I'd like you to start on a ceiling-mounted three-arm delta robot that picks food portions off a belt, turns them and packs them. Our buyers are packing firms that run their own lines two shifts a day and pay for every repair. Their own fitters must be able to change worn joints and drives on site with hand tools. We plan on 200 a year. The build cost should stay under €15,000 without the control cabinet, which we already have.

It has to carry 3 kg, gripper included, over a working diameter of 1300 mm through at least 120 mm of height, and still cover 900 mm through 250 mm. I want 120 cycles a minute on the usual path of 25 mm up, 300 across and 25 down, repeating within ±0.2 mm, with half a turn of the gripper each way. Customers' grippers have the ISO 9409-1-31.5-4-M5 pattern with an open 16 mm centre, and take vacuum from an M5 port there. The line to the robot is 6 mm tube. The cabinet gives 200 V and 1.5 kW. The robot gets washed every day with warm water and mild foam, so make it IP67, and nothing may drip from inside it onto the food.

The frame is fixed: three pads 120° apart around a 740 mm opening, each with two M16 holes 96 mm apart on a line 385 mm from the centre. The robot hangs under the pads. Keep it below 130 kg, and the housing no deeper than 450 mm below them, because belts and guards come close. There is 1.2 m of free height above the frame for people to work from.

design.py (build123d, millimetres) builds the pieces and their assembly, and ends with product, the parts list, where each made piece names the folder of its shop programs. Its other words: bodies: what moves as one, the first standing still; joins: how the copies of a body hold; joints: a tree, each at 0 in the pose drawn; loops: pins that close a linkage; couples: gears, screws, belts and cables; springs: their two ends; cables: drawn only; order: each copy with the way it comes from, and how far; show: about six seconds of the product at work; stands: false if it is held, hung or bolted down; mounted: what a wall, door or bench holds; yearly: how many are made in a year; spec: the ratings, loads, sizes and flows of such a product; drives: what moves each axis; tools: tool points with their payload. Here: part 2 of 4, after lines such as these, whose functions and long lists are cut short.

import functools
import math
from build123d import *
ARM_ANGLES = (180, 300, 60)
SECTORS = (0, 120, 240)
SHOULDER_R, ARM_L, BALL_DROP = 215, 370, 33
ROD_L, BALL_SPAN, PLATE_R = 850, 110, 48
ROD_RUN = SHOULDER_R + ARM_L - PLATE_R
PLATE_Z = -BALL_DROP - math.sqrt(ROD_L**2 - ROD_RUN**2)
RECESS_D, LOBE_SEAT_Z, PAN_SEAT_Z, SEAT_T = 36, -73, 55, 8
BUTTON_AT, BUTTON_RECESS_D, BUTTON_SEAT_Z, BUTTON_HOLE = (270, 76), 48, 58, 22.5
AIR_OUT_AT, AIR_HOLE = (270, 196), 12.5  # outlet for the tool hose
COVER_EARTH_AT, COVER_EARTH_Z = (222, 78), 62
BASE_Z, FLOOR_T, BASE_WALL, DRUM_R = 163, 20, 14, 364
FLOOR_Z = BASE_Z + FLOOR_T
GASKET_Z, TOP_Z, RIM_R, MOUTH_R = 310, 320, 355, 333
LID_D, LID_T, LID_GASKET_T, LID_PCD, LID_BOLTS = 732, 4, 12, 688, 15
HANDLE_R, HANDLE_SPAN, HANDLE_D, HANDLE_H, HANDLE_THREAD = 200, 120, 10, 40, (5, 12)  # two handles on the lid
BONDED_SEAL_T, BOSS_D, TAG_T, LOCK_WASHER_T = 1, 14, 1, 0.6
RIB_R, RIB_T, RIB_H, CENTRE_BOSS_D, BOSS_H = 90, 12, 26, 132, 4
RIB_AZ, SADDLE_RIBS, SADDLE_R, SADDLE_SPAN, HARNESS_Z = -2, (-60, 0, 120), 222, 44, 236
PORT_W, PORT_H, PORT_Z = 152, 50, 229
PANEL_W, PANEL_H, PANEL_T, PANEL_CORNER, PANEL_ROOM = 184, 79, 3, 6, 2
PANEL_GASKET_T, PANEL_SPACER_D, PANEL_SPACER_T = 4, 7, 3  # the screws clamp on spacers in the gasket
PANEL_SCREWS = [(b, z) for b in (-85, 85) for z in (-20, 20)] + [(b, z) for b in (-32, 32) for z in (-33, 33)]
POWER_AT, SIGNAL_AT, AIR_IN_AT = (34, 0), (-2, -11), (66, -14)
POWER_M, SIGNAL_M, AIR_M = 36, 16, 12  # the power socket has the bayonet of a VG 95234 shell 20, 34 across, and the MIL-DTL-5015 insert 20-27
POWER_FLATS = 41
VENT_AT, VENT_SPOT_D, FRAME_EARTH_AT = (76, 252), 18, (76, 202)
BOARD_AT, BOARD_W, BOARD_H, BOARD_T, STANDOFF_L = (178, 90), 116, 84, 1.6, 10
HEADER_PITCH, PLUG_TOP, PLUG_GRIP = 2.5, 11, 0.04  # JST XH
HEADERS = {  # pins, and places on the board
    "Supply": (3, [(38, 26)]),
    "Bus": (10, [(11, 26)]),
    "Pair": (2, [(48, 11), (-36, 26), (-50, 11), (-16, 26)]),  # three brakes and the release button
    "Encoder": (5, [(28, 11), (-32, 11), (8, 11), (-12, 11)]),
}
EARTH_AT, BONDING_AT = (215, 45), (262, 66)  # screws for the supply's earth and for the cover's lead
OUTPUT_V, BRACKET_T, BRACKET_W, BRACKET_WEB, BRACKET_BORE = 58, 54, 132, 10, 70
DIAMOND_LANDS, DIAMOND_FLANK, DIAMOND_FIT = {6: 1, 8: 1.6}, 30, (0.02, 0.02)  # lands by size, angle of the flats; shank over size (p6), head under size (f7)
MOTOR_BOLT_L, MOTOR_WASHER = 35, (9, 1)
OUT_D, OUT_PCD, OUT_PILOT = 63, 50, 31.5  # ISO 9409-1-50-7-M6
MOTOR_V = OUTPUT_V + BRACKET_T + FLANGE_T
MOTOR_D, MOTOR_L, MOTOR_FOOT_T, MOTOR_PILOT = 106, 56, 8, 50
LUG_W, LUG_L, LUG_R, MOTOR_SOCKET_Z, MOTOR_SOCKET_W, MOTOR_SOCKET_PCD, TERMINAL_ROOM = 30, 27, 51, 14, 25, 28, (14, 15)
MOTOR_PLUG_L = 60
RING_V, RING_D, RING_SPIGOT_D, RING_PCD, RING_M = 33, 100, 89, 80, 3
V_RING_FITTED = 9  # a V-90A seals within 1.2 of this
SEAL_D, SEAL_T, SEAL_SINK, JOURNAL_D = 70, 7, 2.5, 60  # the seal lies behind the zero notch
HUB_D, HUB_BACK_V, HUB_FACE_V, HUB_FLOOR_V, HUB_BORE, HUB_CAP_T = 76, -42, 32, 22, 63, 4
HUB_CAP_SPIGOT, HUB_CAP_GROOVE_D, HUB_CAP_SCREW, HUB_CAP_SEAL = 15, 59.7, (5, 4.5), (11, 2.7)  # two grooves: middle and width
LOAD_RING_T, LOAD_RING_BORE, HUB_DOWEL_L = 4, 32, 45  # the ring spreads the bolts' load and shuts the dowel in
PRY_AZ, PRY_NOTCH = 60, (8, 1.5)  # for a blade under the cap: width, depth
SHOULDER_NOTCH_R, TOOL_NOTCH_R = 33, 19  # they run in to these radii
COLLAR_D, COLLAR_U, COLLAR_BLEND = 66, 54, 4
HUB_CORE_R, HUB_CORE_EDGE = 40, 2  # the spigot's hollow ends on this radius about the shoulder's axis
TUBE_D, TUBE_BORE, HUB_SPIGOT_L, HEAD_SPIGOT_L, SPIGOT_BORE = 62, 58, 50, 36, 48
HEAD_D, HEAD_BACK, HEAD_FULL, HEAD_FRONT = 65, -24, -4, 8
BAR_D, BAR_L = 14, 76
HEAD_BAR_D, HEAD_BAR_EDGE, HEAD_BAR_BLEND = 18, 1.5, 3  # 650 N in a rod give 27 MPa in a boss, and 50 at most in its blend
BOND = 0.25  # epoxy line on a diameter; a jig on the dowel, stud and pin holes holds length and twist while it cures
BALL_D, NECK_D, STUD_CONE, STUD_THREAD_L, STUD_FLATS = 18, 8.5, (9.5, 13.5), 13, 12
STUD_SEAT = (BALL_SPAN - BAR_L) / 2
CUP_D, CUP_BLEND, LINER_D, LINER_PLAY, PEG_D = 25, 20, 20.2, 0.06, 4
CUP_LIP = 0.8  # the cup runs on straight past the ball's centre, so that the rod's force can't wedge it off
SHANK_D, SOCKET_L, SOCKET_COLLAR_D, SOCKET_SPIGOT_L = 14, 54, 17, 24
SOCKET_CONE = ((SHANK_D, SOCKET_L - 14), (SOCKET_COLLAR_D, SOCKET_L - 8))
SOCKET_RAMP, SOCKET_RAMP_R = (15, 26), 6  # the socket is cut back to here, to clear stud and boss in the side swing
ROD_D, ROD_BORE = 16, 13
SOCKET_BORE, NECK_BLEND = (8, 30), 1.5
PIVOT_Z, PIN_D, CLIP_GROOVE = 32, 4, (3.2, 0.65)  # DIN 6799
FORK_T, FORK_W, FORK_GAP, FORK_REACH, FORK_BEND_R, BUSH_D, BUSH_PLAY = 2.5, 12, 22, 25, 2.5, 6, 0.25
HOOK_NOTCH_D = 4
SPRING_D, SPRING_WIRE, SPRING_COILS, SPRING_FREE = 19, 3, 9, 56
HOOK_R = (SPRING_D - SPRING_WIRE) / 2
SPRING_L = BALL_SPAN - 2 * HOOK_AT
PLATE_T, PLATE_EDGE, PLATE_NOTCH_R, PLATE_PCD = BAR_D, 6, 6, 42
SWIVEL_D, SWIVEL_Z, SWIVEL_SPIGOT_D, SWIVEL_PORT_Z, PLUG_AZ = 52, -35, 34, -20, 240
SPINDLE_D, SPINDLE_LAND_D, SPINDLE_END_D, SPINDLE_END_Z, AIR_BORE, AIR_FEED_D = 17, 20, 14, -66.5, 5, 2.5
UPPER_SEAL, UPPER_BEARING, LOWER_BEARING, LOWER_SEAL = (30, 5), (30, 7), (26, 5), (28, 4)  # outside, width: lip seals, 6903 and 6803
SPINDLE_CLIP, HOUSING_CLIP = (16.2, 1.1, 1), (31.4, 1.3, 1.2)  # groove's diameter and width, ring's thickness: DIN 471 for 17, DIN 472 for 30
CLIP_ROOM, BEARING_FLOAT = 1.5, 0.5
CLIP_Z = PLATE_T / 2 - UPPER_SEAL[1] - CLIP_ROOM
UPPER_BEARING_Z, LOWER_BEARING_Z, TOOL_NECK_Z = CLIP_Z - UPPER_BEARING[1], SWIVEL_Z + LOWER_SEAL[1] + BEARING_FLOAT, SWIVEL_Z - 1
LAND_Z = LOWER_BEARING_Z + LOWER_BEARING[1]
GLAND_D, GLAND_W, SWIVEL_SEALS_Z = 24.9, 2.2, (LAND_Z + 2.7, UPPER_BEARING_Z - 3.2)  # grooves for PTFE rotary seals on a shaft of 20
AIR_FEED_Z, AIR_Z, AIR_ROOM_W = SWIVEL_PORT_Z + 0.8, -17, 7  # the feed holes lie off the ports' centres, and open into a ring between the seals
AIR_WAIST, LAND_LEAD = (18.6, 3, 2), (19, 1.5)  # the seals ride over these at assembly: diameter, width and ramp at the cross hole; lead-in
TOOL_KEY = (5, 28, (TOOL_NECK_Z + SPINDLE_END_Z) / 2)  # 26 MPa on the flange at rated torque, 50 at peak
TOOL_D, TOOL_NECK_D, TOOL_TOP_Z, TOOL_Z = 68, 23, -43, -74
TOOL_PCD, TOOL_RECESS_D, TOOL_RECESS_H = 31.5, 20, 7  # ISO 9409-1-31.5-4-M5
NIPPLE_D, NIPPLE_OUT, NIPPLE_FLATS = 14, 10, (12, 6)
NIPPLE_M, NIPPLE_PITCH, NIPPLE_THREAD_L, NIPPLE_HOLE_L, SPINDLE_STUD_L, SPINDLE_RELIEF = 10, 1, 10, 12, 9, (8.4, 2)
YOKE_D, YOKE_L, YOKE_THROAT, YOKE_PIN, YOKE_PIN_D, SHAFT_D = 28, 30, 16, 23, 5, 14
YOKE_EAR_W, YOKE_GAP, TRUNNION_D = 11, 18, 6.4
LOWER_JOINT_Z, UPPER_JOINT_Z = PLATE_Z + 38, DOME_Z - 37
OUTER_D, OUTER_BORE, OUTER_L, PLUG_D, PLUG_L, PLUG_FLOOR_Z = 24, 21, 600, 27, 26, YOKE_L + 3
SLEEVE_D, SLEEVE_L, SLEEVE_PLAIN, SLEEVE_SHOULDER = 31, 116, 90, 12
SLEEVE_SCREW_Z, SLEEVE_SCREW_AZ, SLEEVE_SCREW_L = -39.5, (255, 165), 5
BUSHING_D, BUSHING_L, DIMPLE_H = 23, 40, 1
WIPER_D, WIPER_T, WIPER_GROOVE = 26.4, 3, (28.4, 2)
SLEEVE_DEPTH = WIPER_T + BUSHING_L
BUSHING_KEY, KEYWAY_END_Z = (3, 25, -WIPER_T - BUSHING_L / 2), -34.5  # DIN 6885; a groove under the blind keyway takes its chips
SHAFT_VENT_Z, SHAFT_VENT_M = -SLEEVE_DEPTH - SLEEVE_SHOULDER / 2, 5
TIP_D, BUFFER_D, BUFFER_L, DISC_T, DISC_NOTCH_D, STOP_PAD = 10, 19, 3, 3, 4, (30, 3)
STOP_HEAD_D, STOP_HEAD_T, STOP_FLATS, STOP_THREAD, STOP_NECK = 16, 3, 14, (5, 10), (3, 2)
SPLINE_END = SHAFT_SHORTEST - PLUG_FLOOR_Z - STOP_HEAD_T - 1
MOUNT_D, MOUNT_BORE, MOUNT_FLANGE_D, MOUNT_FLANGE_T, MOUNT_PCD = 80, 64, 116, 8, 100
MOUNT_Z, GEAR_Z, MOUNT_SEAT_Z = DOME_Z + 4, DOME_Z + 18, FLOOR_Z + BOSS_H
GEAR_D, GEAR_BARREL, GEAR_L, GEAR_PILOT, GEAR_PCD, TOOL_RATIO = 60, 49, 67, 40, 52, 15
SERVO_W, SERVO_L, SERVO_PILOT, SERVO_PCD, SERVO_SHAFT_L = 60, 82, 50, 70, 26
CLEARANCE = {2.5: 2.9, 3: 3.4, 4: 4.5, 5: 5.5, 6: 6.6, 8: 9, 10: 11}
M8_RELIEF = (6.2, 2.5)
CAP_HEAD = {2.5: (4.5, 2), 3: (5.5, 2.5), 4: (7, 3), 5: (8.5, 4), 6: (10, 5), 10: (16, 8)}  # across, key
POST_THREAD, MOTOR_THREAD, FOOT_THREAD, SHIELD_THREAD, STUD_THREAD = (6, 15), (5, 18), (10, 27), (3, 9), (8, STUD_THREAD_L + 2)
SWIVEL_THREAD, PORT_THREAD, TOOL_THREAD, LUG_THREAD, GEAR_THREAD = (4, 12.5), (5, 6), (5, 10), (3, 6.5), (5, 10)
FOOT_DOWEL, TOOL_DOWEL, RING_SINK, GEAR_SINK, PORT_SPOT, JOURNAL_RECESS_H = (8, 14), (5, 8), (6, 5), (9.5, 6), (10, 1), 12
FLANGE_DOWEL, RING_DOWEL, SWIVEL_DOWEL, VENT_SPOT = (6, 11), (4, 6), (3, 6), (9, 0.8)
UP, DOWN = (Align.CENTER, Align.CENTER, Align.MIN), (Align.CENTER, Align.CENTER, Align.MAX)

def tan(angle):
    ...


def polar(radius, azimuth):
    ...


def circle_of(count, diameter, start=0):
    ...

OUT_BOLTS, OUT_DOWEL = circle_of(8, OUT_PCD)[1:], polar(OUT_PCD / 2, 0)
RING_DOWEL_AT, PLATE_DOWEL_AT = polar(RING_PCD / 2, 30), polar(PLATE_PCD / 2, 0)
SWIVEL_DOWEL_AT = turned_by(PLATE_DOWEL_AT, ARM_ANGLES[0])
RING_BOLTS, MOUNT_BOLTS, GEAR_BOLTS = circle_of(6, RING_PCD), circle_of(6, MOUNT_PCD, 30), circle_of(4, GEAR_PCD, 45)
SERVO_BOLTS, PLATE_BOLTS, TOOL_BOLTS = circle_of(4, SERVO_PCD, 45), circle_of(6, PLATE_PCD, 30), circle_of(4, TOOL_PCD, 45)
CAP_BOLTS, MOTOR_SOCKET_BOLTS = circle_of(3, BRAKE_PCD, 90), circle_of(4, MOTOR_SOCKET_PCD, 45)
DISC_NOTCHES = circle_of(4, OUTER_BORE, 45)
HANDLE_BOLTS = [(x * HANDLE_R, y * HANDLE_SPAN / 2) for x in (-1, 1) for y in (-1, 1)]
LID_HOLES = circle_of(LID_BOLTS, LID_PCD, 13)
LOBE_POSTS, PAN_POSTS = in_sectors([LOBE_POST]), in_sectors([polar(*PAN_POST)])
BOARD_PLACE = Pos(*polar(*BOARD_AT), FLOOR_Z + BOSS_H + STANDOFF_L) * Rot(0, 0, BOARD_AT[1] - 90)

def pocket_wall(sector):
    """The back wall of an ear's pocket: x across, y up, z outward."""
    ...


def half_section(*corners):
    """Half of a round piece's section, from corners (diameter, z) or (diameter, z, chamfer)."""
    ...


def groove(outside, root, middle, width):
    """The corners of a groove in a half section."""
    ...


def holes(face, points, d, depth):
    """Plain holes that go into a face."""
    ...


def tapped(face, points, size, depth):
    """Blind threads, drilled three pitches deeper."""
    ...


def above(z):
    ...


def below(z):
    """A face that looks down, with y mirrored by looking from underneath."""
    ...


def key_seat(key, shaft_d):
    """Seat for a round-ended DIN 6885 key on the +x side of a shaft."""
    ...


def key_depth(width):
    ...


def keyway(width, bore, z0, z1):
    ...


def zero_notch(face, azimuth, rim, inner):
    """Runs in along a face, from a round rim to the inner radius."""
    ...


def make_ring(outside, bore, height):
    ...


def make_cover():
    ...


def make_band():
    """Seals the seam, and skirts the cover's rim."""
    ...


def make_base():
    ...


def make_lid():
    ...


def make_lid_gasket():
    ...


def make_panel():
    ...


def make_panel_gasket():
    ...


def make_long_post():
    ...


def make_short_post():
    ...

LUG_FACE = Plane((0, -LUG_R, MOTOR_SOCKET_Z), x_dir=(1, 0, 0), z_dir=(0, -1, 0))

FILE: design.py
def make_journal():
    """Runs in the lip seal, between the reducer's output and the hub"""
    length = OUTPUT_V - HUB_FACE_V
    with BuildPart() as journal:
        revolve(half_section((0, JOURNAL_RECESS_H), (OUT_PILOT, JOURNAL_RECESS_H), (OUT_PILOT, 0, 0.5), (JOURNAL_D, 0, 0.5), (JOURNAL_D, length, 1), (OUT_PILOT - 0.03, length),
                             (OUT_PILOT - 0.03, length + 4, 0.5), (0, length + 4)), Axis.Z)
        holes(above(length), OUT_BOLTS, CLEARANCE[6], length)
        holes(above(length), [OUT_DOWEL], 6, length)
    return journal.part


# ---- Upper arm

HUB_SCREW_FACE = Plane((0, -HUB_D / 2, HUB_BACK_V + HUB_CAP_SCREW[0]), z_dir=(0, -1, 0))  # on top of the hub


@functools.cache
def hub_body():
    with BuildPart() as hub:
        with Locations((0, 0, HUB_BACK_V)):
            Cylinder(HUB_D / 2, -2 * HUB_BACK_V, align=UP, rotation=(0, 0, 180))
        with BuildSketch(Plane.YZ):
            Circle(COLLAR_D / 2 - 2)
        with BuildSketch(Plane.YZ.offset(COLLAR_U)):
            Circle(COLLAR_D / 2)
        loft()
        fillet(hub.edges(Select.NEW), COLLAR_BLEND)
        split(bisect_by=above(HUB_FACE_V), keep=Keep.BOTTOM)
    return hub.part


def hub_core(reach):
    """The hollow of spigot and collar. Its floor follows the bore, so that the cast wall between them is even"""
    with BuildPart() as core:
        with Locations(Plane.YZ):
            Cylinder(SPIGOT_BORE / 2, reach, align=UP)
        Cylinder(HUB_CORE_R, HUB_D, rotation=(0, 0, 180), mode=Mode.SUBTRACT)
        fillet(core.edges(Select.NEW), HUB_CORE_EDGE)
    return core.part


def make_hub():
    body, hollow = hub_body(), hub_core(COLLAR_U + HUB_SPIGOT_L)
    with BuildPart() as hub:
        add(body)
        revolve(half_section((0, HUB_FACE_V), (OUT_PILOT - 0.03, HUB_FACE_V), (OUT_PILOT - 0.03, HUB_FACE_V + 3, 0.5), (0, HUB_FACE_V + 3)), Axis.Z)
        with Locations(Plane.YZ.offset(COLLAR_U)):
            Cylinder((TUBE_BORE - BOND) / 2, HUB_SPIGOT_L, align=UP)
        chamfer(hub.edges().sort_by(Axis.X)[-1], 1)
        revolve(half_section((0, HUB_BACK_V), (HUB_BORE + 1, HUB_BACK_V), (HUB_BORE, HUB_BACK_V + 0.5), (HUB_BORE, HUB_FLOOR_V), (0, HUB_FLOOR_V)), Axis.Z, mode=Mode.SUBTRACT)
        add(hollow, mode=Mode.SUBTRACT)
        holes(above(HUB_FACE_V), OUT_BOLTS, CLEARANCE[6], HUB_FACE_V - HUB_FLOOR_V)
        holes(above(HUB_FACE_V), [OUT_DOWEL], 6, HUB_FACE_V - HUB_FLOOR_V)
        zero_notch(above(HUB_FACE_V), -90, HUB_D / 2, SHOULDER_NOTCH_R)
        with Locations(Pos(0, 0, HUB_BACK_V) * Rot(0, 0, PRY_AZ)):
            Box(2 * HUB_D, *PRY_NOTCH, align=UP, mode=Mode.SUBTRACT)
        holes(HUB_SCREW_FACE, [(0, 0)], 4, HUB_D - HUB_BORE)
    return hub.part


def make_load_ring():
    with BuildPart() as ring:
        Cylinder((HUB_BORE - 0.6) / 2, LOAD_RING_T, align=UP)
        holes(above(LOAD_RING_T), [(0, 0)], LOAD_RING_BORE, LOAD_RING_T)
        holes(above(LOAD_RING_T), OUT_BOLTS, CLEARANCE[6], LOAD_RING_T)
    return ring.part


def make_hub_cap():
    """A set screw in its first groove holds it; an O-ring in the second keeps the hub's bolts dry."""
    spigot, bore = HUB_BORE - 0.15, HUB_BORE - 9
    grooves = [c for z, width in (HUB_CAP_SCREW, HUB_CAP_SEAL) for c in groove(spigot, HUB_CAP_GROOVE_D, z, width)]
    with BuildPart() as cap:
        revolve(half_section((0, -HUB_CAP_T), (HUB_D, -HUB_CAP_T, 2), (HUB_D, 0, 0.5), (spigot, 0), *grooves, (spigot, HUB_CAP_SPIGOT, 1), (bore, HUB_CAP_SPIGOT), (bore, 0), (0, 0)), Axis.Z)
    return cap.part


@functools.cache
def head_body():
    """Round at the tube, it spreads to a D that carries the ball bar along its lower edge; x outward, z up."""
    r = HEAD_D / 2
    with BuildPart() as head:
        with BuildSketch(Plane.YZ.offset(HEAD_BACK)):
            with BuildLine():
                for start, size in ((0, 180), (180, 45), (225, 90), (315, 45)):
                    CenterArc((0, 0), r, start, size)
            make_face()
        with BuildSketch(Plane.YZ.offset(HEAD_FULL)):
            with BuildLine():
                CenterArc((0, 0), r, 0, 180)
                Polyline((-r, 0), (-r, -BALL_DROP), (r, -BALL_DROP), (r, 0))
            make_face()
        loft(ruled=True)
        extrude(head.faces().sort_by(Axis.X)[-1], HEAD_FRONT - HEAD_FULL)
        fillet([e for e in head.edges().group_by(Axis.X)[-1] if e.center().Z > 1 - BALL_DROP], 2.5)
        with Locations((0, 0, -BALL_DROP)):
            Cylinder(HEAD_BAR_D / 2, BAR_L, rotation=(90, 0, 0))
        fillet(head.edges(Select.NEW), HEAD_BAR_BLEND)
        chamfer([e for e in head.edges() if abs(e.center().Y) > BAR_L / 2 - 0.1], HEAD_BAR_EDGE)
    return head.part


def make_elbow_head():
    body = head_body()
    with BuildPart() as head:
        add(body)
        with Locations(Plane.YZ.offset(HEAD_BACK)):
            Cylinder((TUBE_BORE - BOND) / 2, HEAD_SPIGOT_L, align=DOWN)
        chamfer(head.edges().sort_by(Axis.X)[0], 1)
        holes(Plane.YZ.offset(HEAD_FRONT - 5), [(0, 0)], SPIGOT_BORE, HEAD_FRONT - 5 - HEAD_BACK + HEAD_SPIGOT_L)
        for side in (-1, 1):
            tapped(Plane((0, side * BAR_L / 2, -BALL_DROP), z_dir=(0, side, 0)), [(0, 0)], *STUD_THREAD)
    return head.part


# ---- Ball joints and spring units


def make_ball_stud():
    """The ball is at the origin; the M8 thread points along z."""
    root, relief, end = M8_RELIEF[0], STUD_SEAT + M8_RELIEF[1], STUD_SEAT + STUD_THREAD_L
    with BuildPart() as stud:
        Sphere(BALL_D / 2)
        revolve(half_section((0, 0), (NECK_D, 0), (NECK_D, STUD_CONE[0]), (BAR_D, STUD_CONE[1]), (BAR_D, STUD_SEAT), (root, STUD_SEAT), (root, relief), (8, relief),
                             (8, end, 0.9), (0, end)), Axis.Z)
        fillet(stud.edges(Select.NEW), NECK_BLEND)
        with Locations(*[(side * (STUD_FLATS / 2 + 1), 0, STUD_CONE[0]) for side in (-1, 1)]):
            Box(2, BAR_D, STUD_SEAT, align=UP, mode=Mode.SUBTRACT)
    return stud.part


@functools.cache
def socket_body():
    end = SOCKET_L + SOCKET_SPIGOT_L
    with BuildPart() as socket:
        Sphere(CUP_D / 2)
        revolve(half_section((0, 0), (SHANK_D, 0), *SOCKET_CONE, (SOCKET_COLLAR_D, SOCKET_L), (ROD_BORE - BOND, SOCKET_L),
                             (ROD_BORE - BOND, end, 0.8), (0, end)), Axis.Z)
        fillet(socket.edges(Select.NEW), CUP_BLEND)
    return socket.part


def cup_body(d):
    """Half a ball under the origin, and the straight lip over it."""
    with BuildPart() as cup:
        with BuildSketch(Plane.XZ):
            with BuildLine():
                CenterArc((0, 0), d / 2, -90, 90)
                Polyline((d / 2, 0), (d / 2, CUP_LIP), (0, CUP_LIP), (0, -d / 2))
            make_face()
        revolve(axis=Axis.Z)
    return cup.part


def make_socket():
    """The cup is at the origin and opens toward +x; the rod lies along z."""
    body, seat = socket_body(), cup_body(LINER_D)
    with BuildPart() as socket:
        add(body)
        with BuildSketch(Plane.XZ) as cut_back:
            Polygon((CUP_LIP, -CUP_D), (CUP_D, -CUP_D), (CUP_D, SOCKET_RAMP[1]), (SHANK_D / 2, SOCKET_RAMP[1]), (CUP_LIP, SOCKET_RAMP[0]), align=None)
            fillet(cut_back.vertices().sort_by_distance((CUP_LIP, SOCKET_RAMP[0], 0))[0], SOCKET_RAMP_R)
        extrude(amount=CUP_D, both=True, mode=Mode.SUBTRACT)
        add(Rot(0, 90, 0) * seat, mode=Mode.SUBTRACT)
        holes(Plane.YZ, [(0, 0)], PEG_D, CUP_D)
        holes(Plane.XZ.offset(SHANK_D), [(0, PIVOT_Z)], PIN_D, 2 * SHANK_D)
        holes(above(SOCKET_L + SOCKET_SPIGOT_L), [(0, 0)], *SOCKET_BORE)
    return socket.part


def make_liner():
    """A dry half cup of bearing compound, held between ball and socket by the spring, and kept from turning by its peg; it opens toward +z"""
    outside, hollow = cup_body(LINER_D), cup_body(BALL_D + LINER_PLAY)
    with BuildPart() as liner:
        add(outside)
        with Locations((0, 0, -BALL_D / 2)):
            Cylinder((PEG_D + 0.08) / 2, (CUP_D - BALL_D) / 2 - 0.2, align=DOWN)
        add(hollow, mode=Mode.SUBTRACT)
    return liner.part


def make_fork():
    """Its eyes lie on the y axis; the spring hooks round its notched web, toward +x."""
    with BuildPart() as fork:
        with BuildSketch() as plan:
            for grow, mode in ((FORK_T, Mode.ADD), (0, Mode.SUBTRACT)):
                with Locations((FORK_REACH + grow, 0)):
                    RectangleRounded(2 * FORK_REACH, FORK_GAP + 2 * grow, FORK_BEND_R + grow, align=(Align.MAX, Align.CENTER), mode=mode)
        extrude(amount=FORK_W / 2, both=True)
        with BuildSketch(Plane.XZ):
            Circle(FORK_W / 2)
            Rectangle(2 * FORK_REACH, FORK_W, align=(Align.MIN, Align.CENTER))
            Circle(BUSH_D / 2, mode=Mode.SUBTRACT)
        extrude(amount=FORK_GAP, both=True, mode=Mode.INTERSECT)
        holes(Plane.YZ.offset(FORK_REACH + FORK_T), [(0, -FORK_W / 2), (0, FORK_W / 2)], HOOK_NOTCH_D, FORK_T)
    return fork.part


def make_bush():
    """Stands in a fork's eye from inside; its collar is captive between the fork and the socket."""
    collar, bore = (FORK_GAP - SHANK_D) / 2 - BUSH_PLAY, PIN_D + 0.3
    with BuildPart() as bush:
        revolve(half_section((bore, -collar), (8.6, -collar), (8.8, 0), (BUSH_D + 0.09, 0), (BUSH_D + 0.09, FORK_T + 0.5, 0.3), (bore, FORK_T + 0.5)), Axis.Z)
    return bush.part


PIN_HALF = FORK_GAP / 2 + FORK_T + 0.5 + BUSH_PLAY


def make_pivot_pin():
    d, (root, width) = PIN_D + 0.02, CLIP_GROOVE
    with BuildPart() as pin:
        revolve(half_section((0, -PIN_HALF - 2.2), (d, -PIN_HALF - 2.2, 0.4), *groove(d, root, -PIN_HALF - width / 2, width),
                             (d, PIN_HALF), (7, PIN_HALF), (7, PIN_HALF + 1.8, 0.5), (0, PIN_HALF + 1.8)), Axis.Z)
    return pin.part


def make_spring():
    coils = 2 * HOOK_R - SPRING_WIRE / 2
    with BuildPart() as hook:
        with BuildLine(Plane.XZ) as wire:
            Line((HOOK_R, 2 * HOOK_R), (HOOK_R, HOOK_R))
            CenterArc((0, HOOK_R), HOOK_R, 0, -230)
        with BuildSketch(Plane.XY.offset(2 * HOOK_R)) as section:
            with Locations((HOOK_R, 0)):
                Circle(SPRING_WIRE / 2 - 0.02)
        sweep(section.sketch, wire.wire())
        split(bisect_by=Plane.XY, keep=Keep.TOP)
    with BuildPart() as spring:
        revolve(half_section(*[(2 * HOOK_R + side * SPRING_WIRE, z) for side, z in ((-1, coils), (1, coils), (1, SPRING_L - coils), (-1, SPRING_L - coils))]), Axis.Z)
        add([hook.part, Pos(0, 0, SPRING_L) * Rot(180, 0, 0) * hook.part])
    return spring.part


# ---- Moving plate and tool swivel


def plate_outline():
    with BuildSketch() as outline:
        with PolarLocations(0, 3):
            Rectangle(PLATE_R + BAR_D / 2, BAR_L, align=(Align.MIN, Align.CENTER))
        fillet([v for v in outline.vertices() if math.hypot(v.X, v.Y) < PLATE_R], PLATE_NOTCH_R)
    return outline.sketch


def stud_faces():
    return [Plane(Rot(0, 0, a) * Pos(PLATE_R, side * BAR_L / 2) * Rot(-90 * side, 0, 0)) for a in SECTORS for side in (-1, 1)]


def make_plate():
    """Flat on top, with hexagon heads: no water stands on it."""
    outline = plate_outline()
    with BuildPart() as plate:
        extrude(outline, PLATE_T / 2, both=True)
        fillet([e for e in plate.edges() if abs(e.length - BAR_L) < 0.01], PLATE_EDGE)
        revolve(half_section((0, -PLATE_T / 2), (SWIVEL_SPIGOT_D + 1, -PLATE_T / 2), (SWIVEL_SPIGOT_D, 0.5 - PLATE_T / 2), (SWIVEL_SPIGOT_D, PLATE_T), (0, PLATE_T)), Axis.Z, mode=Mode.SUBTRACT)
        holes(above(PLATE_T / 2), PLATE_BOLTS, CLEARANCE[4], PLATE_T)
        holes(below(-PLATE_T / 2), [PLATE_DOWEL_AT], *SWIVEL_DOWEL)
        for face in stud_faces():
            tapped(face, [(0, 0)], *STUD_THREAD)
    return plate.part


def swivel_port(azimuth):
    return Plane((*polar(SWIVEL_D / 2 - PORT_SPOT[1], azimuth), SWIVEL_PORT_Z), z_dir=(*polar(1, azimuth), 0))


def clip_groove(clip):
    """Root, middle and width: the ring lies between the upper bearing and the groove's far wall."""
    root, width, thickness = clip
    return root, CLIP_Z + thickness - width / 2, width


GLANDS = [(SWIVEL_SEALS_Z[0], GLAND_W), (AIR_Z, AIR_ROOM_W), (SWIVEL_SEALS_Z[1], GLAND_W)]


def make_swivel_housing():
    """A lip seal closes each end. The upper bearing lies between a shoulder and a retaining ring; the lower one floats. Between them stand the two vacuum seals."""
    top, land, upper, lower = PLATE_T / 2, SPINDLE_LAND_D + 0.3, UPPER_BEARING[0], LOWER_BEARING[0]
    seal_z = SWIVEL_Z + LOWER_SEAL[1]
    glands = [c for z, width in GLANDS for c in groove(land, GLAND_D, z, width)]
    with BuildPart() as housing:
        revolve(half_section((LOWER_SEAL[0], SWIVEL_Z, 0.4), (SWIVEL_D, SWIVEL_Z, 1), (SWIVEL_D, -top, 0.3), (SWIVEL_SPIGOT_D - 0.03, -top), (SWIVEL_SPIGOT_D - 0.03, top, 0.5),
                             (upper, top, 0.4), *groove(upper, *clip_groove(HOUSING_CLIP))[::-1], (upper, UPPER_BEARING_Z),
                             (upper - 3, UPPER_BEARING_Z), (upper - 3, UPPER_BEARING_Z - 1), (land, UPPER_BEARING_Z - 1, 0.3), *glands[::-1], (land, LAND_Z + BEARING_FLOAT),
                             (lower, LAND_Z + BEARING_FLOAT), (lower, seal_z, 0.3), (LOWER_SEAL[0], seal_z)), Axis.Z)
        tapped(above(-top), PLATE_BOLTS, *SWIVEL_THREAD)
        holes(above(-top), [SWIVEL_DOWEL_AT], *SWIVEL_DOWEL)
        zero_notch(below(SWIVEL_Z), -90, SWIVEL_D / 2, TOOL_NOTCH_R)
        for azimuth in (0, PLUG_AZ):
            port = swivel_port(azimuth)
            holes(port.offset(PORT_SPOT[1]), [(0, 0)], *PORT_SPOT)
            tapped(port, [(0, 0)], *PORT_THREAD)
            holes(port.shift_origin(port.origin + Vector(0, 0, AIR_FEED_Z - SWIVEL_PORT_Z)), [(0, 0)], AIR_FEED_D, SWIVEL_D / 2 - 1)
    return housing.part


def air_waist():
    """Corners of the waist that keeps the seals off the edges of the spindle's cross hole."""
    d, width, ramp = AIR_WAIST
    return [(SPINDLE_LAND_D, AIR_Z - width / 2 - ramp), (d, AIR_Z - width / 2), (d, AIR_Z + width / 2), (SPINDLE_LAND_D, AIR_Z + width / 2 + ramp)]


def make_spindle():
    """Each bearing goes on from its own end up to the hard middle land, on which the vacuum seals run, and the flange is drawn against a shoulder of its own.
    The bore leads the vacuum to the tool"""
    seat, journal, tip = SPINDLE_D + 0.005, SPINDLE_END_D - 0.02, SPINDLE_END_Z - SPINDLE_STUD_L
    yoke, relief = LOWER_JOINT_Z - PLATE_Z, SPINDLE_END_Z - SPINDLE_RELIEF[1]
    with BuildPart() as spindle:
        revolve(half_section((0, tip), (NIPPLE_M, tip, 0.7), (NIPPLE_M, relief), (SPINDLE_RELIEF[0], relief), (SPINDLE_RELIEF[0], SPINDLE_END_Z), (journal, SPINDLE_END_Z, 0.3),
                             (journal, TOOL_NECK_Z), (seat, TOOL_NECK_Z, 0.3), (seat, LAND_Z), (LAND_LEAD[0], LAND_Z), (SPINDLE_LAND_D, LAND_Z + LAND_LEAD[1]), *air_waist(),
                             (SPINDLE_LAND_D, UPPER_BEARING_Z, 0.3), (seat, UPPER_BEARING_Z), *groove(seat, *clip_groove(SPINDLE_CLIP)), (seat, yoke - YOKE_L, 0.5),
                             (SHAFT_D - 0.02, yoke - YOKE_L), (SHAFT_D - 0.02, yoke - YOKE_THROAT - 0.5, 0.5), (0, yoke - YOKE_THROAT - 0.5)), Axis.Z)
        holes(below(tip), [(0, 0)], AIR_BORE, AIR_Z + 1.5 - tip)
        holes(Plane.YZ.offset(SPINDLE_D), [(0, AIR_Z)], AIR_FEED_D, 2 * SPINDLE_D)
        holes(Plane.YZ.offset(SPINDLE_D), [(0, yoke - YOKE_PIN)], YOKE_PIN_D, 2 * SPINDLE_D)
        key_seat(TOOL_KEY, SPINDLE_END_D)
    return spindle.part

def make_tool_flange():
    floor = TOOL_Z + TOOL_RECESS_H
    with BuildPart() as flange:
        revolve(half_section((TOOL_RECESS_D, TOOL_Z, 0.5), (TOOL_D, TOOL_Z, 0.8), (TOOL_D, TOOL_TOP_Z, 0.8), (TOOL_NECK_D, TOOL_TOP_Z), (TOOL_NECK_D, TOOL_NECK_Z, 0.5),
                             (SPINDLE_END_D, TOOL_NECK_Z, 0.3), (SPINDLE_END_D, floor), (TOOL_RECESS_D, floor)), Axis.Z)
        keyway(TOOL_KEY[0], SPINDLE_END_D, floor, TOOL_NECK_Z)
        zero_notch(above(TOOL_TOP_Z), 90, TOOL_D / 2, TOOL_NOTCH_R)
        tapped(below(TOOL_Z), TOOL_BOLTS, *TOOL_THREAD)
        holes(below(TOOL_Z), [polar(TOOL_PCD / 2, 0)], *TOOL_DOWEL)
    return flange.part


def make_nipple():
    """A cap nut that draws the flange onto the spindle; its end is an M5 port for the fitting of the gripper's hose."""
    length, core = TOOL_RECESS_H + NIPPLE_OUT, NIPPLE_M - NIPPLE_PITCH
    with BuildPart() as nipple:
        revolve(half_section((PORT_THREAD[0], -length), (NIPPLE_D, -length, 1), (NIPPLE_D, -2), (19, -2, 0.5), (19, 0), (NIPPLE_M, 0), (NIPPLE_M, -NIPPLE_THREAD_L),
                             (core, -NIPPLE_THREAD_L), (core, -NIPPLE_HOLE_L), (PORT_THREAD[0], -NIPPLE_HOLE_L)), Axis.Z)
        with Locations(*[(side * (NIPPLE_FLATS[0] / 2 + 1), 0, -length) for side in (-1, 1)]):
            Box(2, NIPPLE_D, NIPPLE_FLATS[1], align=UP, mode=Mode.SUBTRACT)
    return nipple.part


# ---- Telescopic shaft


def make_yoke():
    """Half of a universal joint: the cross is at the origin, its pins along x, the hub toward -z."""
    with BuildPart() as yoke:
        with BuildSketch(Plane.YZ):
            Circle(YOKE_EAR_W / 2)
            Rectangle(YOKE_EAR_W, YOKE_THROAT, align=(Align.CENTER, Align.MAX))
            Circle(TRUNNION_D / 2, mode=Mode.SUBTRACT)
        extrude(amount=YOKE_D / 2, both=True)
        Box(YOKE_GAP, YOKE_D, 2 * YOKE_THROAT, mode=Mode.SUBTRACT)
        Cylinder(YOKE_D / 2, 2 * YOKE_L, mode=Mode.INTERSECT)
        revolve(half_section((SHAFT_D, -YOKE_L, 0.4), (YOKE_D, -YOKE_L, 0.5), (YOKE_D, -YOKE_THROAT), (SHAFT_D, -YOKE_THROAT)), Axis.Z)
        holes(Plane.YZ.offset(YOKE_D), [(0, -YOKE_PIN)], YOKE_PIN_D, 2 * YOKE_D)
    return yoke.part


def make_cross():
    with BuildPart() as cross:
        Sphere(TRUNNION_D)
        for turn in ((90, 0, 0), (0, 90, 0)):
            Cylinder(TRUNNION_D / 2 - 0.02, YOKE_D - 1, rotation=turn)
            Cylinder(TRUNNION_D / 2 + 0.8, YOKE_GAP - 0.1, rotation=turn)
    return cross.part


def spline_section(grow):
    with BuildSketch() as section:
        Circle(SHAFT_D / 2 + grow)
        with PolarLocations(SHAFT_D / 2 + 0.3, 2):
            Circle(1.5 - grow, mode=Mode.SUBTRACT)
    return section.sketch


def make_spline_shaft():
    """Measured from the upper joint's centre, ends machined by its supplier; its tip carries the buffer and the guide disc."""
    section, shoulder = spline_section(-0.01), DISC_T + BUFFER_L - SPLINE_END
    with BuildPart() as shaft:
        extrude(Pos(0, 0, shoulder) * section, -shoulder - YOKE_THROAT - 0.5)
        revolve(half_section((0, -SPLINE_END), (TIP_D, -SPLINE_END, 0.3), (TIP_D, shoulder), (0, shoulder)), Axis.Z)
        holes(Plane.XZ.offset(SHAFT_D), [(0, -YOKE_PIN)], YOKE_PIN_D, 2 * SHAFT_D)
        holes(below(-SPLINE_END), [(0, 0)], STOP_THREAD[0], STOP_THREAD[1] + 2)
    return shaft.part


def on_sleeve(azimuth, z, d=SLEEVE_D):
    """A face that looks out from the telescope's axis, at a diameter."""
    return Plane((*polar(d / 2, azimuth), z), z_dir=(*polar(1, azimuth), 0))


def make_ball_bushing():
    """The spline's nut, measured from the sleeve's top, with its key seat and a dimple for each set screw."""
    section = spline_section(0.01)
    with BuildPart() as bushing:
        revolve(half_section((0, -SLEEVE_DEPTH), (BUSHING_D - 0.03, -SLEEVE_DEPTH, 0.3), (BUSHING_D - 0.03, -WIPER_T, 0.3), (0, -WIPER_T)), Axis.Z)
        extrude(section, -SLEEVE_DEPTH, mode=Mode.SUBTRACT)
        key_seat(BUSHING_KEY, BUSHING_D)
        for azimuth in SLEEVE_SCREW_AZ:
            holes(on_sleeve(azimuth, SLEEVE_SCREW_Z, BUSHING_D), [(0, 0)], 4.04, DIMPLE_H)
    return bushing.part


def make_wiper():
    """Its flange is squeezed in the sleeve's groove, under a lip; measured from the sleeve's top."""
    section, (root, width) = spline_section(-0.1), WIPER_GROOVE
    bottom, top = -WIPER_T - 0.1, width - WIPER_T + 0.1
    with BuildPart() as wiper:
        revolve(half_section((0, bottom), (root + 0.2, bottom), (root + 0.2, top), (WIPER_D, top), (WIPER_D, 0), (0, 0)), Axis.Z)
        extrude(section, bottom, mode=Mode.SUBTRACT)
    return wiper.part


def make_stop_pad():
    """Grips the spline under the upper yoke; the sleeve's top meets it at the shortest length"""
    section = spline_section(-0.1)
    with BuildPart() as pad:
        Cylinder(STOP_PAD[0] / 2, STOP_PAD[1], align=UP)
        extrude(section, STOP_PAD[1], mode=Mode.SUBTRACT)
    return pad.part


SLEEVE_GROOVES = [(WIPER_D, KEYWAY_END_Z - WIPER_GROOVE[1]), (WIPER_GROOVE[0], -WIPER_T)]  # root and lower wall: for the chips, for the wiper


def make_sleeve():
    """The nut is keyed in it and locked by two set screws. With these and the wiper out, spline, nut and guide disc draw out upward, and the tube can be washed."""
    seat, throat, width = -SLEEVE_DEPTH - SLEEVE_SHOULDER, OUTER_BORE + 0.2, WIPER_GROOVE[1]
    vent = on_sleeve(90, SHAFT_VENT_Z)
    with BuildPart() as sleeve:
        revolve(half_section((WIPER_D, 0, 0.3), (SLEEVE_D, 0, 0.5), (SLEEVE_D, -SLEEVE_PLAIN), (OUTER_D + 2, -SLEEVE_L), (OUTER_D + BOND, -SLEEVE_L, 0.3), (OUTER_D + BOND, seat),
                             (throat, seat), (throat, -SLEEVE_DEPTH), (BUSHING_D, -SLEEVE_DEPTH), (BUSHING_D, -WIPER_T, 0.3), (WIPER_D, -WIPER_T)), Axis.Z)
        for root, z in SLEEVE_GROOVES:
            holes(above(z + width), [(0, 0)], root, width)
        keyway(BUSHING_KEY[0], BUSHING_D, KEYWAY_END_Z, 0)
        for azimuth in SLEEVE_SCREW_AZ:
            holes(on_sleeve(azimuth, SLEEVE_SCREW_Z), [(0, 0)], 4, SLEEVE_D / 2)
        holes(vent, [(0, 0)], *VENT_SPOT)
        holes(vent, [(0, 0)], SHAFT_VENT_M, SLEEVE_D / 2)
    return sleeve.part


def make_guide_disc():
    """Steadies the spline's tip in the tube, and backs the buffer, which meets the nut at full stretch; its notches let the air pass"""
    with BuildPart() as disc:
        revolve(half_section((TIP_D + 0.1, 0), (OUTER_BORE - 0.2, 0, 0.5), (OUTER_BORE - 0.2, -DISC_T, 0.5), (TIP_D + 0.1, -DISC_T)), Axis.Z)
        holes(Plane.XY, DISC_NOTCHES, DISC_NOTCH_D, DISC_T)
    return disc.part


def make_stop_stud():
    """Holds the guide disc on the spline's tip. It is the shaft's weak link: its neck parts at about 460 N, and the telescope then slides apart"""
    size, length = STOP_THREAD
    with BuildPart() as stud:
        revolve(half_section((0, -STOP_HEAD_T), (STOP_HEAD_D, -STOP_HEAD_T, 0.5), (STOP_HEAD_D, 0, 0.3), (STOP_NECK[0], 0), STOP_NECK, (size, STOP_NECK[1]),
                             (size, length, 0.6), (0, length)), Axis.Z)
        with Locations(*[(side * (STOP_FLATS / 2 + 1), 0, 0) for side in (-1, 1)]):
            Box(2, STOP_HEAD_D, STOP_HEAD_T, align=DOWN, mode=Mode.SUBTRACT)
    return stud.part


def make_tube_plug():
    """A closed ferrule over the tube's lower end, measured from the lower joint's centre: nothing in the tube can run out over the goods."""
    top = YOKE_L + PLUG_L
    with BuildPart() as plug:
        revolve(half_section((0, YOKE_THROAT + 0.5), (SHAFT_D - 0.02, YOKE_THROAT + 0.5, 0.5), (SHAFT_D - 0.02, YOKE_L), (PLUG_D, YOKE_L, 0.5), (PLUG_D, top, 0.5),
                             (OUTER_D + BOND, top, 0.3), (OUTER_D + BOND, PLUG_FLOOR_Z), (0, PLUG_FLOOR_Z)), Axis.Z)
        holes(Plane.XZ.offset(SHAFT_D), [(0, YOKE_PIN)], YOKE_PIN_D, 2 * SHAFT_D)
    return plug.part


# ---- Rotation drive


def make_mount():
    top = MOUNT_SEAT_Z + MOUNT_FLANGE_T
    with BuildPart() as mount:
        revolve(half_section((24, MOUNT_Z, 0.5), (MOUNT_D - 0.04, MOUNT_Z, 1), (MOUNT_D - 0.04, MOUNT_SEAT_Z), (MOUNT_FLANGE_D, MOUNT_SEAT_Z, 0.5), (MOUNT_FLANGE_D, top, 0.5),
                             (MOUNT_BORE, top, 1), (MOUNT_BORE, GEAR_Z), (GEAR_PILOT, GEAR_Z, 0.5), (GEAR_PILOT, GEAR_Z - 4.5), (18, GEAR_Z - 4.5), (18, MOUNT_Z + 7), (24, MOUNT_Z + 7)), Axis.Z)
        holes(above(top), MOUNT_BOLTS, CLEARANCE[6], MOUNT_FLANGE_T)
        holes(below(MOUNT_Z), GEAR_BOLTS, CLEARANCE[GEAR_THREAD[0]], GEAR_Z - MOUNT_Z)
        holes(below(MOUNT_Z), GEAR_BOLTS, *GEAR_SINK)
    return mount.part


def make_gear_case():
    with BuildPart() as case:
        revolve(half_section((SHAFT_D + 0.4, -4), (GEAR_PILOT - 0.03, -4, 0.5), (GEAR_PILOT - 0.03, 0), (GEAR_D - 0.2, 0, 0.5), (GEAR_D - 0.2, GEAR_BARREL), (SHAFT_D + 0.4, GEAR_BARREL)), Axis.Z)
        with BuildSketch(above(GEAR_BARREL)):
            RectangleRounded(SERVO_W, SERVO_W, 4)
        extrude(amount=GEAR_L - GEAR_BARREL)
        holes(above(GEAR_L), [(0, 0)], SERVO_PILOT, 3.5)
        holes(above(GEAR_L), [(0, 0)], 24.4, GEAR_L - 26)
        holes(below(0), GEAR_BOLTS, *GEAR_THREAD)
        holes(above(GEAR_L), SERVO_BOLTS, 5, 11)
    return case.part


def make_gear_output():
    end = UPPER_JOINT_Z + YOKE_THROAT + 0.5 - GEAR_Z
    with BuildPart() as shaft:
        revolve(half_section((0, end), (SHAFT_D - 0.02, end, 0.5), (SHAFT_D - 0.02, 26.2), (24, 26.2), (24, 30), (0, 30)), Axis.Z)
        holes(Plane.YZ.offset(SHAFT_D), [(0, UPPER_JOINT_Z + YOKE_PIN - GEAR_Z)], YOKE_PIN_D, 2 * SHAFT_D)
    return shaft.part


def make_gear_sun():
    floor = GEAR_L - SERVO_SHAFT_L - 0.3
    with BuildPart() as sun:
        revolve(half_section((0, 30.2), (24, 30.2), (24, GEAR_L - 4), (14, GEAR_L - 4, 0.5), (14, floor), (0, floor)), Axis.Z)
        keyway(5, 14, floor, GEAR_L)
    return sun.part


def make_servo_case():
    with BuildPart() as case:
        with BuildSketch():
            RectangleRounded(SERVO_W, SERVO_W, 4)
        extrude(amount=SERVO_L - 22)
        holes(above(SERVO_L), circle_of(4, SERVO_PCD + 6, 45), 17, SERVO_L - 7)
        revolve(half_section((0, -3), (SERVO_PILOT - 0.03, -3, 0.5), (SERVO_PILOT - 0.03, 1), (54, 1), (54, SERVO_L, 2), (0, SERVO_L)), Axis.Z)
        with Locations((SERVO_W / 2, 0, 40), (SERVO_W / 2 - 3, 0, 69)):
            Box(16, 20, 14)  # sockets for power and encoder
        holes(above(7), SERVO_BOLTS, CLEARANCE[5], 7)
        holes(below(-3), [(0, 0)], 14.4, 20)
    return case.part


def make_servo_shaft():
    with BuildPart() as shaft:
        revolve(half_section((0, -SERVO_SHAFT_L), (13.98, -SERVO_SHAFT_L, 0.5), (13.98, 16.8), (0, 16.8)), Axis.Z)
        with Locations((6.5, 0, -15)):
            Box(5, 4.98, 16)
    return shaft.part




def key_socket(z, across, depth):
    with BuildSketch(above(z)) as socket:
        RegularPolygon(across / 2, 6, major_radius=False)
    extrude(socket.sketch, -depth, mode=Mode.SUBTRACT)


def hexagon(z, across, height):
    with BuildSketch(above(z)) as flats:
        RegularPolygon(across / 2, 6, major_radius=False)
    extrude(flats.sketch, height)


@functools.cache
def make_cap_screw(size, length):
    head, key = CAP_HEAD[size]
    with BuildPart() as screw:
        revolve(half_section((0, -length), (size, -length, min(0.12 * size, 0.6)), (size, 0), (head, 0), (head, size, 0.1 * size), (0, size)), Axis.Z)
        key_socket(size, key, 0.55 * size)
    return screw.part


def make_motor_bolt():
    """It bears on the work with its captive washer."""
    (across, thick), screw = MOTOR_WASHER, make_cap_screw(MOTOR_THREAD[0], MOTOR_BOLT_L)
    with BuildPart() as bolt:
        add(Pos(0, 0, thick) * screw)
        Cylinder(across / 2, thick, align=UP)
    return bolt.part


def make_hex_bolt(size, length, across, height):
    with BuildPart() as bolt:
        revolve(half_section((0, -length), (size, -length, 0.6), (size, 0), (0, 0)), Axis.Z)
        hexagon(0, across, height)
    return bolt.part


def make_set_screw(length):
    with BuildPart() as screw:
        revolve(half_section((0, -length), (4, -length, 0.48), (4, 0), (0, 0)), Axis.Z)
        key_socket(0, 2, 1.5)
    return screw.part


def make_dowel(d, length):
    with BuildPart() as dowel:
        revolve(half_section((0, 0), (d, 0, d / 10), (d, length, d / 10), (0, length)), Axis.Z)
    return dowel.part


def make_diamond_pin(d, shank, length):
    """Its round shank is pressed in. Four flats relieve its head along x, and leave two lands that bear along y."""
    (over, under), land = DIAMOND_FIT, DIAMOND_LANDS[d]
    reach = math.sqrt(d**2 - land**2) / 2 + land / 2 / tan(DIAMOND_FLANK)
    with BuildPart() as pin:
        revolve(half_section((0, 0), (d + over, 0, d / 10), (d + over, shank), (d - under, shank), (d - under, length, d / 10), (0, length)), Axis.Z)
        with BuildSketch(above(shank)):
            Circle(2 * d)
            Polygon((reach * tan(DIAMOND_FLANK), 0), (0, reach), (-reach * tan(DIAMOND_FLANK), 0), (0, -reach), align=None, mode=Mode.SUBTRACT)
        extrude(amount=length - shank, mode=Mode.SUBTRACT)
    return pin.part


def make_key(key, shaft_d):
    width, length, centre = key
    with BuildPart() as piece:
        with BuildSketch(Plane.YZ.offset(shaft_d / 2 - key_depth(width))):
            with Locations((0, centre)):
                SlotOverall(length, width, rotation=90)
        extrude(amount=width)
    return piece.part


def make_e_clip():
    with BuildPart() as clip:
        with BuildSketch():
            Circle(3.5)
            Circle(1.6, mode=Mode.SUBTRACT)
            Rectangle(4, 2.7, align=(Align.MIN, Align.CENTER), mode=Mode.SUBTRACT)
        extrude(amount=0.6)
    return clip.part


def make_retaining_ring(outside, bore, thickness):
    with BuildPart() as ring:
        with BuildSketch():
            Circle(outside / 2)
            Circle(bore / 2, mode=Mode.SUBTRACT)
            Rectangle(outside, bore / 5, align=(Align.MIN, Align.CENTER), mode=Mode.SUBTRACT)
        extrude(amount=thickness)
    return ring.part


def make_o_ring(bore, cord):
    with BuildPart() as ring:
        Torus((bore + cord) / 2, cord / 2)
    return ring.part


def make_swivel_seal():
    """A PTFE ring runs on the spindle; the O-ring behind it stands still and presses it on."""
    wall, cord = 1, 1.78
    with BuildPart() as seal:
        Cylinder(SPINDLE_LAND_D / 2 + wall, GLAND_W - 0.1)
        Torus((SPINDLE_LAND_D + cord) / 2 + wall - 0.05, cord / 2)
        Cylinder(SPINDLE_LAND_D / 2 - 0.02, GLAND_W, mode=Mode.SUBTRACT)
    return seal.part


def make_lip_seal(shaft, outside, width):
    web = min(2, width / 3)
    with BuildPart() as seal:
        revolve(half_section((shaft + 1, 0), (outside + 0.1, 0), (outside + 0.1, width, 0.5), (outside - 3, width), (outside - 3, web), (shaft + 4, web), (shaft + 3, width - web / 2),
                             (shaft - 0.5, width - web), (shaft + 1, web)), Axis.Z)
    return seal.part


def make_v_ring():
    """As fitted: stretched on its seat, with its lip against the face at the fitted width."""
    bore, outside, tip = RING_SPIGOT_D - 0.4, RING_SPIGOT_D + 12, V_RING_FITTED + 0.4
    with BuildPart() as ring:
        revolve(half_section((bore, 0), (outside, 0), (outside, 4), (bore + 5, 5.4), (outside, tip - 1.5), (outside - 1, tip), (bore, 6.8)), Axis.Z)
    return ring.part


def make_nut(size, across, height):
    with BuildPart() as nut:
        hexagon(0, across, height)
        holes(above(height), [(0, 0)], size, height)
    return nut.part


def make_standoff():
    with BuildPart() as standoff:
        hexagon(0, 5.5, STANDOFF_L)
        Cylinder(1.5, 6, align=DOWN)
        holes(above(STANDOFF_L), [(0, 0)], 3, 7)
    return standoff.part


def make_panel_socket(size, across, length):
    """A round keyed socket, screwed through a wall from outside (+z)."""
    with BuildPart() as socket:
        hexagon(0, across, 4)
        revolve(half_section((0, -length), (size, -length, 0.8), (size, 0), (size - 2, 0), (size - 2, 14, 0.5), (0, 14)), Axis.Z)
    return socket.part


def make_cable_plug(size, cable):
    with BuildPart() as plug:
        revolve(half_section((size - 2 - PLUG_GRIP, 4.5), (size + 3, 4.5, 0.5), (size + 3, 16, 1), (size - 1, 16), (size - 1, 24), (cable + 2, 30), (0, 30), (0, 14), (size - 2 - PLUG_GRIP, 14)), Axis.Z)
    return plug.part


def make_air_union():
    with BuildPart() as union:
        hexagon(0, 14, 6)
        revolve(half_section((0, -18), (AIR_M, -18, 0.8), (AIR_M, 12, 0.8), (9, 12), (9, 15), (0, 15)), Axis.Z)
        holes(above(15), [(0, 0)], 6, 33)
    return union.part


def make_push_fitting():
    with BuildPart() as fitting:
        hexagon(0, 8, 5)
        revolve(half_section((0, -4), (5, -4, 0.5), (5, 5), (10, 5, 0.5), (10, 18, 0.5), (7.5, 18), (7.5, 29), (0, 29)), Axis.Z)
        holes(above(29), [(0, 0)], 6, 20)
        holes(above(29), [(0, 0)], 2.5, 33)
    return fitting.part


def make_screw_plug(size, head, height):
    with BuildPart() as plug:
        revolve(half_section((0, -0.8 * size), (size, -0.8 * size, 0.5), (size, 0), (head, 0), (head, height, 0.6), (0, height)), Axis.Z)
        key_socket(height, size / 2, height / 2)
    return plug.part


def make_button():
    with BuildPart() as button:
        revolve(half_section((0, -34), (18, -34), (18, -16), (22, -16, 0.8), (22, 0), (33, 0), (33, 9, 1.5), (24, 9), (24, 11, 1), (0, 11)), Axis.Z)
    return button.part


def make_motor_socket():
    with BuildPart() as socket:
        with BuildSketch():
            RectangleRounded(MOTOR_SOCKET_W, MOTOR_SOCKET_W, 2)
        extrude(amount=2.5)
        revolve(half_section((0, -2), (TERMINAL_ROOM[0] - 0.2, -2, 0.5), (TERMINAL_ROOM[0] - 0.2, 1), (17, 1), (17, 22, 0.5), (0, 22)), Axis.Z)
        holes(above(2.5), MOTOR_SOCKET_BOLTS, 3.2, 2.5)
    return socket.part


def make_motor_plug():
    with BuildPart() as plug:
        revolve(half_section((17 - PLUG_GRIP, 9), (22, 9, 0.5), (22, 28, 1), (19, 28), (19, MOTOR_PLUG_L - 8), (12, MOTOR_PLUG_L), (0, MOTOR_PLUG_L), (0, 22), (17 - PLUG_GRIP, 22)), Axis.Z)
    return plug.part


def make_bearing_ring(outside, bore, width, inner):
    seat, race = (bore, outside) if inner else (outside, bore)
    with BuildPart() as ring:
        revolve(half_section((seat, 0, 0.3), (race, 0), *groove(race, race + width / 6, width / 2, width / 2 - 0.1 * inner), (race, width), (seat, width, 0.3)), Axis.Z)
    return ring.part


def make_bolt_cap():
    with BuildPart() as cap:
        revolve(half_section((11.5, 0), (15, 0), (14.5, 6, 1.5), (0, 6), (0, 4), (11.5, 4)), Axis.Z)
    return cap.part


def make_handle():
    with BuildPart() as handle:
        with BuildLine(Plane.YZ):
            FilletPolyline(*[(side * HANDLE_SPAN / 2, up * (HANDLE_H - HANDLE_D / 2)) for side, up in ((-1, 0), (-1, 1), (1, 1), (1, 0))], radius=1.5 * HANDLE_D)
        with BuildSketch():
            with Locations((0, -HANDLE_SPAN / 2)):
                Circle(HANDLE_D / 2)
        sweep()
        holes(below(0), circle_of(2, HANDLE_SPAN, 90), *HANDLE_THREAD)
    return handle.part


def make_saddle():
    with BuildPart() as saddle:
        with BuildSketch(Plane.XZ):
            Rectangle(SADDLE_SPAN + 12, 3, align=(Align.CENTER, Align.MIN))
            Rectangle(SADDLE_SPAN - 8, 10, align=(Align.CENTER, Align.MIN))
            Rectangle(SADDLE_SPAN - 13, 7.4, align=(Align.CENTER, Align.MIN), mode=Mode.SUBTRACT)
        extrude(amount=5, both=True)
        holes(above(3), circle_of(2, SADDLE_SPAN), CLEARANCE[4], 3)
    return saddle.part


def make_header(name):
    width = HEADERS[name][0] * HEADER_PITCH + 2.4
    with BuildPart() as header:
        Box(width, 5.8, 7, align=UP)
        with Locations((0, 0, 2)):
            Box(width - 1.6, 4.2, 5, align=UP, mode=Mode.SUBTRACT)
            Box(1.5, 3, 5, align=(Align.CENTER, Align.MIN, Align.MIN), mode=Mode.SUBTRACT)
    return header.part


def make_lead_plug(name):
    """Its rib keys it to the slot in the header."""
    width = HEADERS[name][0] * HEADER_PITCH + 0.8
    with BuildPart() as plug:
        with Locations((0, 0, 2)):
            Box(width, 4.2 + PLUG_GRIP, PLUG_TOP - 2, align=UP)
            Box(1.3, 2.8, PLUG_TOP - 2, align=(Align.CENTER, Align.MIN, Align.MIN))
    return plug.part


def make_cell_holder():
    with BuildPart() as holder:
        Box(57, 17, 12, align=UP)
        with Locations((0, 0, 8.5)):
            Cylinder(7.15, 50.3, rotation=(0, 90, 0), mode=Mode.SUBTRACT)
            Box(50.3, 13.6, 4, align=UP, mode=Mode.SUBTRACT)
    return holder.part


def make_cell():
    with BuildPart() as cell:
        revolve(half_section((0, 0), (14.3, 0, 0.4), (14.3, 49.1, 0.4), (5.1, 49.1), (5.1, 50.3), (0, 50.3)), Axis.Z)
    return cell.part


def make_earth_tag():
    with BuildPart() as tag:
        with BuildSketch():
            Circle(5)
            Rectangle(16, 5, align=(Align.MIN, Align.CENTER))
            Circle(2.65, mode=Mode.SUBTRACT)
        extrude(amount=TAG_T)
        with Locations((12, 0, 2.5)):
            Box(8, 5, 5)
    return tag.part


# ---- Places

HANG = Pos(0, 0, NIPPLE_OUT - TOOL_Z - PLATE_Z)
BASE = HANG * Rot(0, 0, ARM_ANGLES[0])
ARMS = [HANG * Rot(0, 0, a) * Pos(SHOULDER_R, 0, 0) for a in ARM_ANGLES]
DRIVES = [arm * Rot(-90, 0, 0) for arm in ARMS]
OUTPUTS = [drive * Pos(0, 0, OUTPUT_V) for drive in DRIVES]
MOTORS = [drive * Pos(0, 0, MOTOR_V) for drive in DRIVES]
MOTOR_SOCKETS = [motor * Pos(0, 0, MOTOR_L) * LUG_FACE.location for motor in MOTORS]
RINGS = [drive * Pos(0, 0, RING_V) for drive in DRIVES]
PLATE = HANG * Pos(0, 0, PLATE_Z)
LOWER_JOINT, UPPER_JOINT = HANG * Pos(0, 0, LOWER_JOINT_Z), HANG * Pos(0, 0, UPPER_JOINT_Z)
SLEEVE = LOWER_JOINT * Pos(0, 0, OUTER_L)
DIMPLES = [SLEEVE * on_sleeve(azimuth, SLEEVE_SCREW_Z, BUSHING_D).location for azimuth in SLEEVE_SCREW_AZ]
SHAFT_VENT = SLEEVE * on_sleeve(90, SHAFT_VENT_Z).offset(-VENT_SPOT[1]).location
GEAR = HANG * Pos(0, 0, GEAR_Z)
SERVO = GEAR * Pos(0, 0, GEAR_L)
PANEL = BASE * pocket_wall(0).location * Pos(0, PORT_Z, PANEL_SPACER_T)
BOARD = BASE * BOARD_PLACE
FLIP = Rot(180, 0, 0)
BUTTON = BASE * Pos(*polar(*BUTTON_AT), BUTTON_SEAT_Z) * FLIP
AIR_OUT = BASE * Pos(*polar(*AIR_OUT_AT), PAN_SEAT_Z) * FLIP
EARTH_TAGS = [Pos(*polar(*spot), z) * Rot(0, 0, heading) for spot, z, heading in ((EARTH_AT, FLOOR_Z + BOSS_H, 5), (BONDING_AT, FLOOR_Z + BOSS_H, 150), (COVER_EARTH_AT, COVER_EARTH_Z, 168))]


def rod_place(arm, side):
    """At the elbow's ball: z down the rod, x toward its partner."""
    ball = Plane((ARM_L, side * BALL_SPAN / 2, -BALL_DROP), x_dir=(0, -side, 0), z_dir=(-ROD_RUN, 0, PLATE_Z + BALL_DROP))
    return arm * ball.location


RODS = [rod_place(arm, side) for arm in ARMS for side in (-1, 1)]
SOCKETS = [rod * end for rod in RODS for end in (Pos(), Pos(0, 0, ROD_L) * FLIP)]
PIVOTS = [socket * Pos(0, 0, PIVOT_Z) for socket in SOCKETS]
SPRING_UNITS = [(4 * k + end, 4 * k + 2 + end) for k in range(3) for end in (0, 1)]  # the two pivots of each
ALONG_X, ALONG_Y = Rot(0, 90, 0), Rot(-90, 0, 0)
YOKE_PINS = [joint * Pos(0, 0, side * YOKE_PIN) * turn for joint, side, turn in ((UPPER_JOINT, 1, ALONG_X), (UPPER_JOINT, -1, ALONG_Y), (LOWER_JOINT, 1, ALONG_Y), (LOWER_JOINT, -1, ALONG_X))]


def spread(places, points, z=0, turn=Pos()):
    return [place * Pos(x, y, z) * turn for place in places for x, y in points]


def on_foot(points, height):
    """Places on the brackets' top faces, upright, at a height of the base."""
    return [arm * Pos(x, OUTPUT_V + v, height) for arm in ARMS for x, v in points]


def at(places, piece):
    return [place * piece for place in places]


if __name__ == "__main__":
    yoke, cross, air_union, air_nut = make_yoke(), make_cross(), make_air_union(), make_nut(AIR_M, 14, 4)
    cover_seats_at = spread([BASE], LOBE_POSTS, LOBE_SEAT_Z, FLIP) + spread([BASE], PAN_POSTS, PAN_SEAT_Z, FLIP)
    earth_seats = [*[BASE * tag * Pos(0, 0, TAG_T) for tag in EARTH_TAGS], BASE * pocket_wall(1).location * Pos(*FRAME_EARTH_AT)]
    assembly = Compound(children=[
        BASE * make_base(),  # Base-1
        BASE * make_cover(),  # Cover-1
        BASE * make_band(),  # Band-1
        BASE * Pos(0, 0, TOP_Z) * make_lid(),  # Lid-1
        *at(spread([BASE], circle_of(2, 2 * HANDLE_R), TOP_Z + LID_T), make_handle()),  # Lid handle
        *at(spread([BASE], HANDLE_BOLTS, TOP_Z, FLIP), make_cap_screw(5, 12)),  # Handle screw
        BASE * Pos(0, 0, (GASKET_Z + TOP_Z - LID_GASKET_T) / 2) * make_lid_gasket(),  # Lid gasket-1
        *at(spread([BASE], LID_HOLES, TOP_Z + LID_T), make_ring(16, 8.7, BONDED_SEAL_T)),  # Lid washer
        *at(spread([BASE], LID_HOLES, TOP_Z + LID_T + BONDED_SEAL_T), make_hex_bolt(8, 20, 13, 5.3)),  # Lid bolt
        *at(spread([BASE], LOBE_POSTS, BASE_Z), make_long_post()),  # Long post
        *at(spread([BASE], PAN_POSTS, BASE_Z), make_short_post()),  # Short post
        *at(cover_seats_at, make_ring(11, 6.7, BONDED_SEAL_T)),  # Cover washer
        *at([seat * Pos(0, 0, BONDED_SEAL_T) for seat in cover_seats_at], make_hex_bolt(6, 20, 10, 4)),  # Cover bolt
        *at([seat * Pos(0, 0, BONDED_SEAL_T) for seat in cover_seats_at], make_bolt_cap()),  # Bolt cap
        PANEL * Pos(0, 0, -PANEL_GASKET_T) * make_panel_gasket(),  # Panel gasket-1
        *at(spread([PANEL], PANEL_SCREWS, -PANEL_SPACER_T), make_ring(PANEL_SPACER_D, 5.3, PANEL_SPACER_T)),  # Panel spacer
        PANEL * make_panel(),  # Panel-1
        *at(spread([PANEL], PANEL_SCREWS, PANEL_T), make_cap_screw(5, 12)),  # Panel screw
        PANEL * Pos(*POWER_AT, PANEL_T) * make_panel_socket(POWER_M, POWER_FLATS, 20),  # Power socket-1
        PANEL * Pos(*POWER_AT) * FLIP * make_nut(POWER_M, POWER_FLATS, 5),  # Power nut-1
        PANEL * Pos(*POWER_AT, PANEL_T) * make_cable_plug(POWER_M, 21),  # Power plug-1
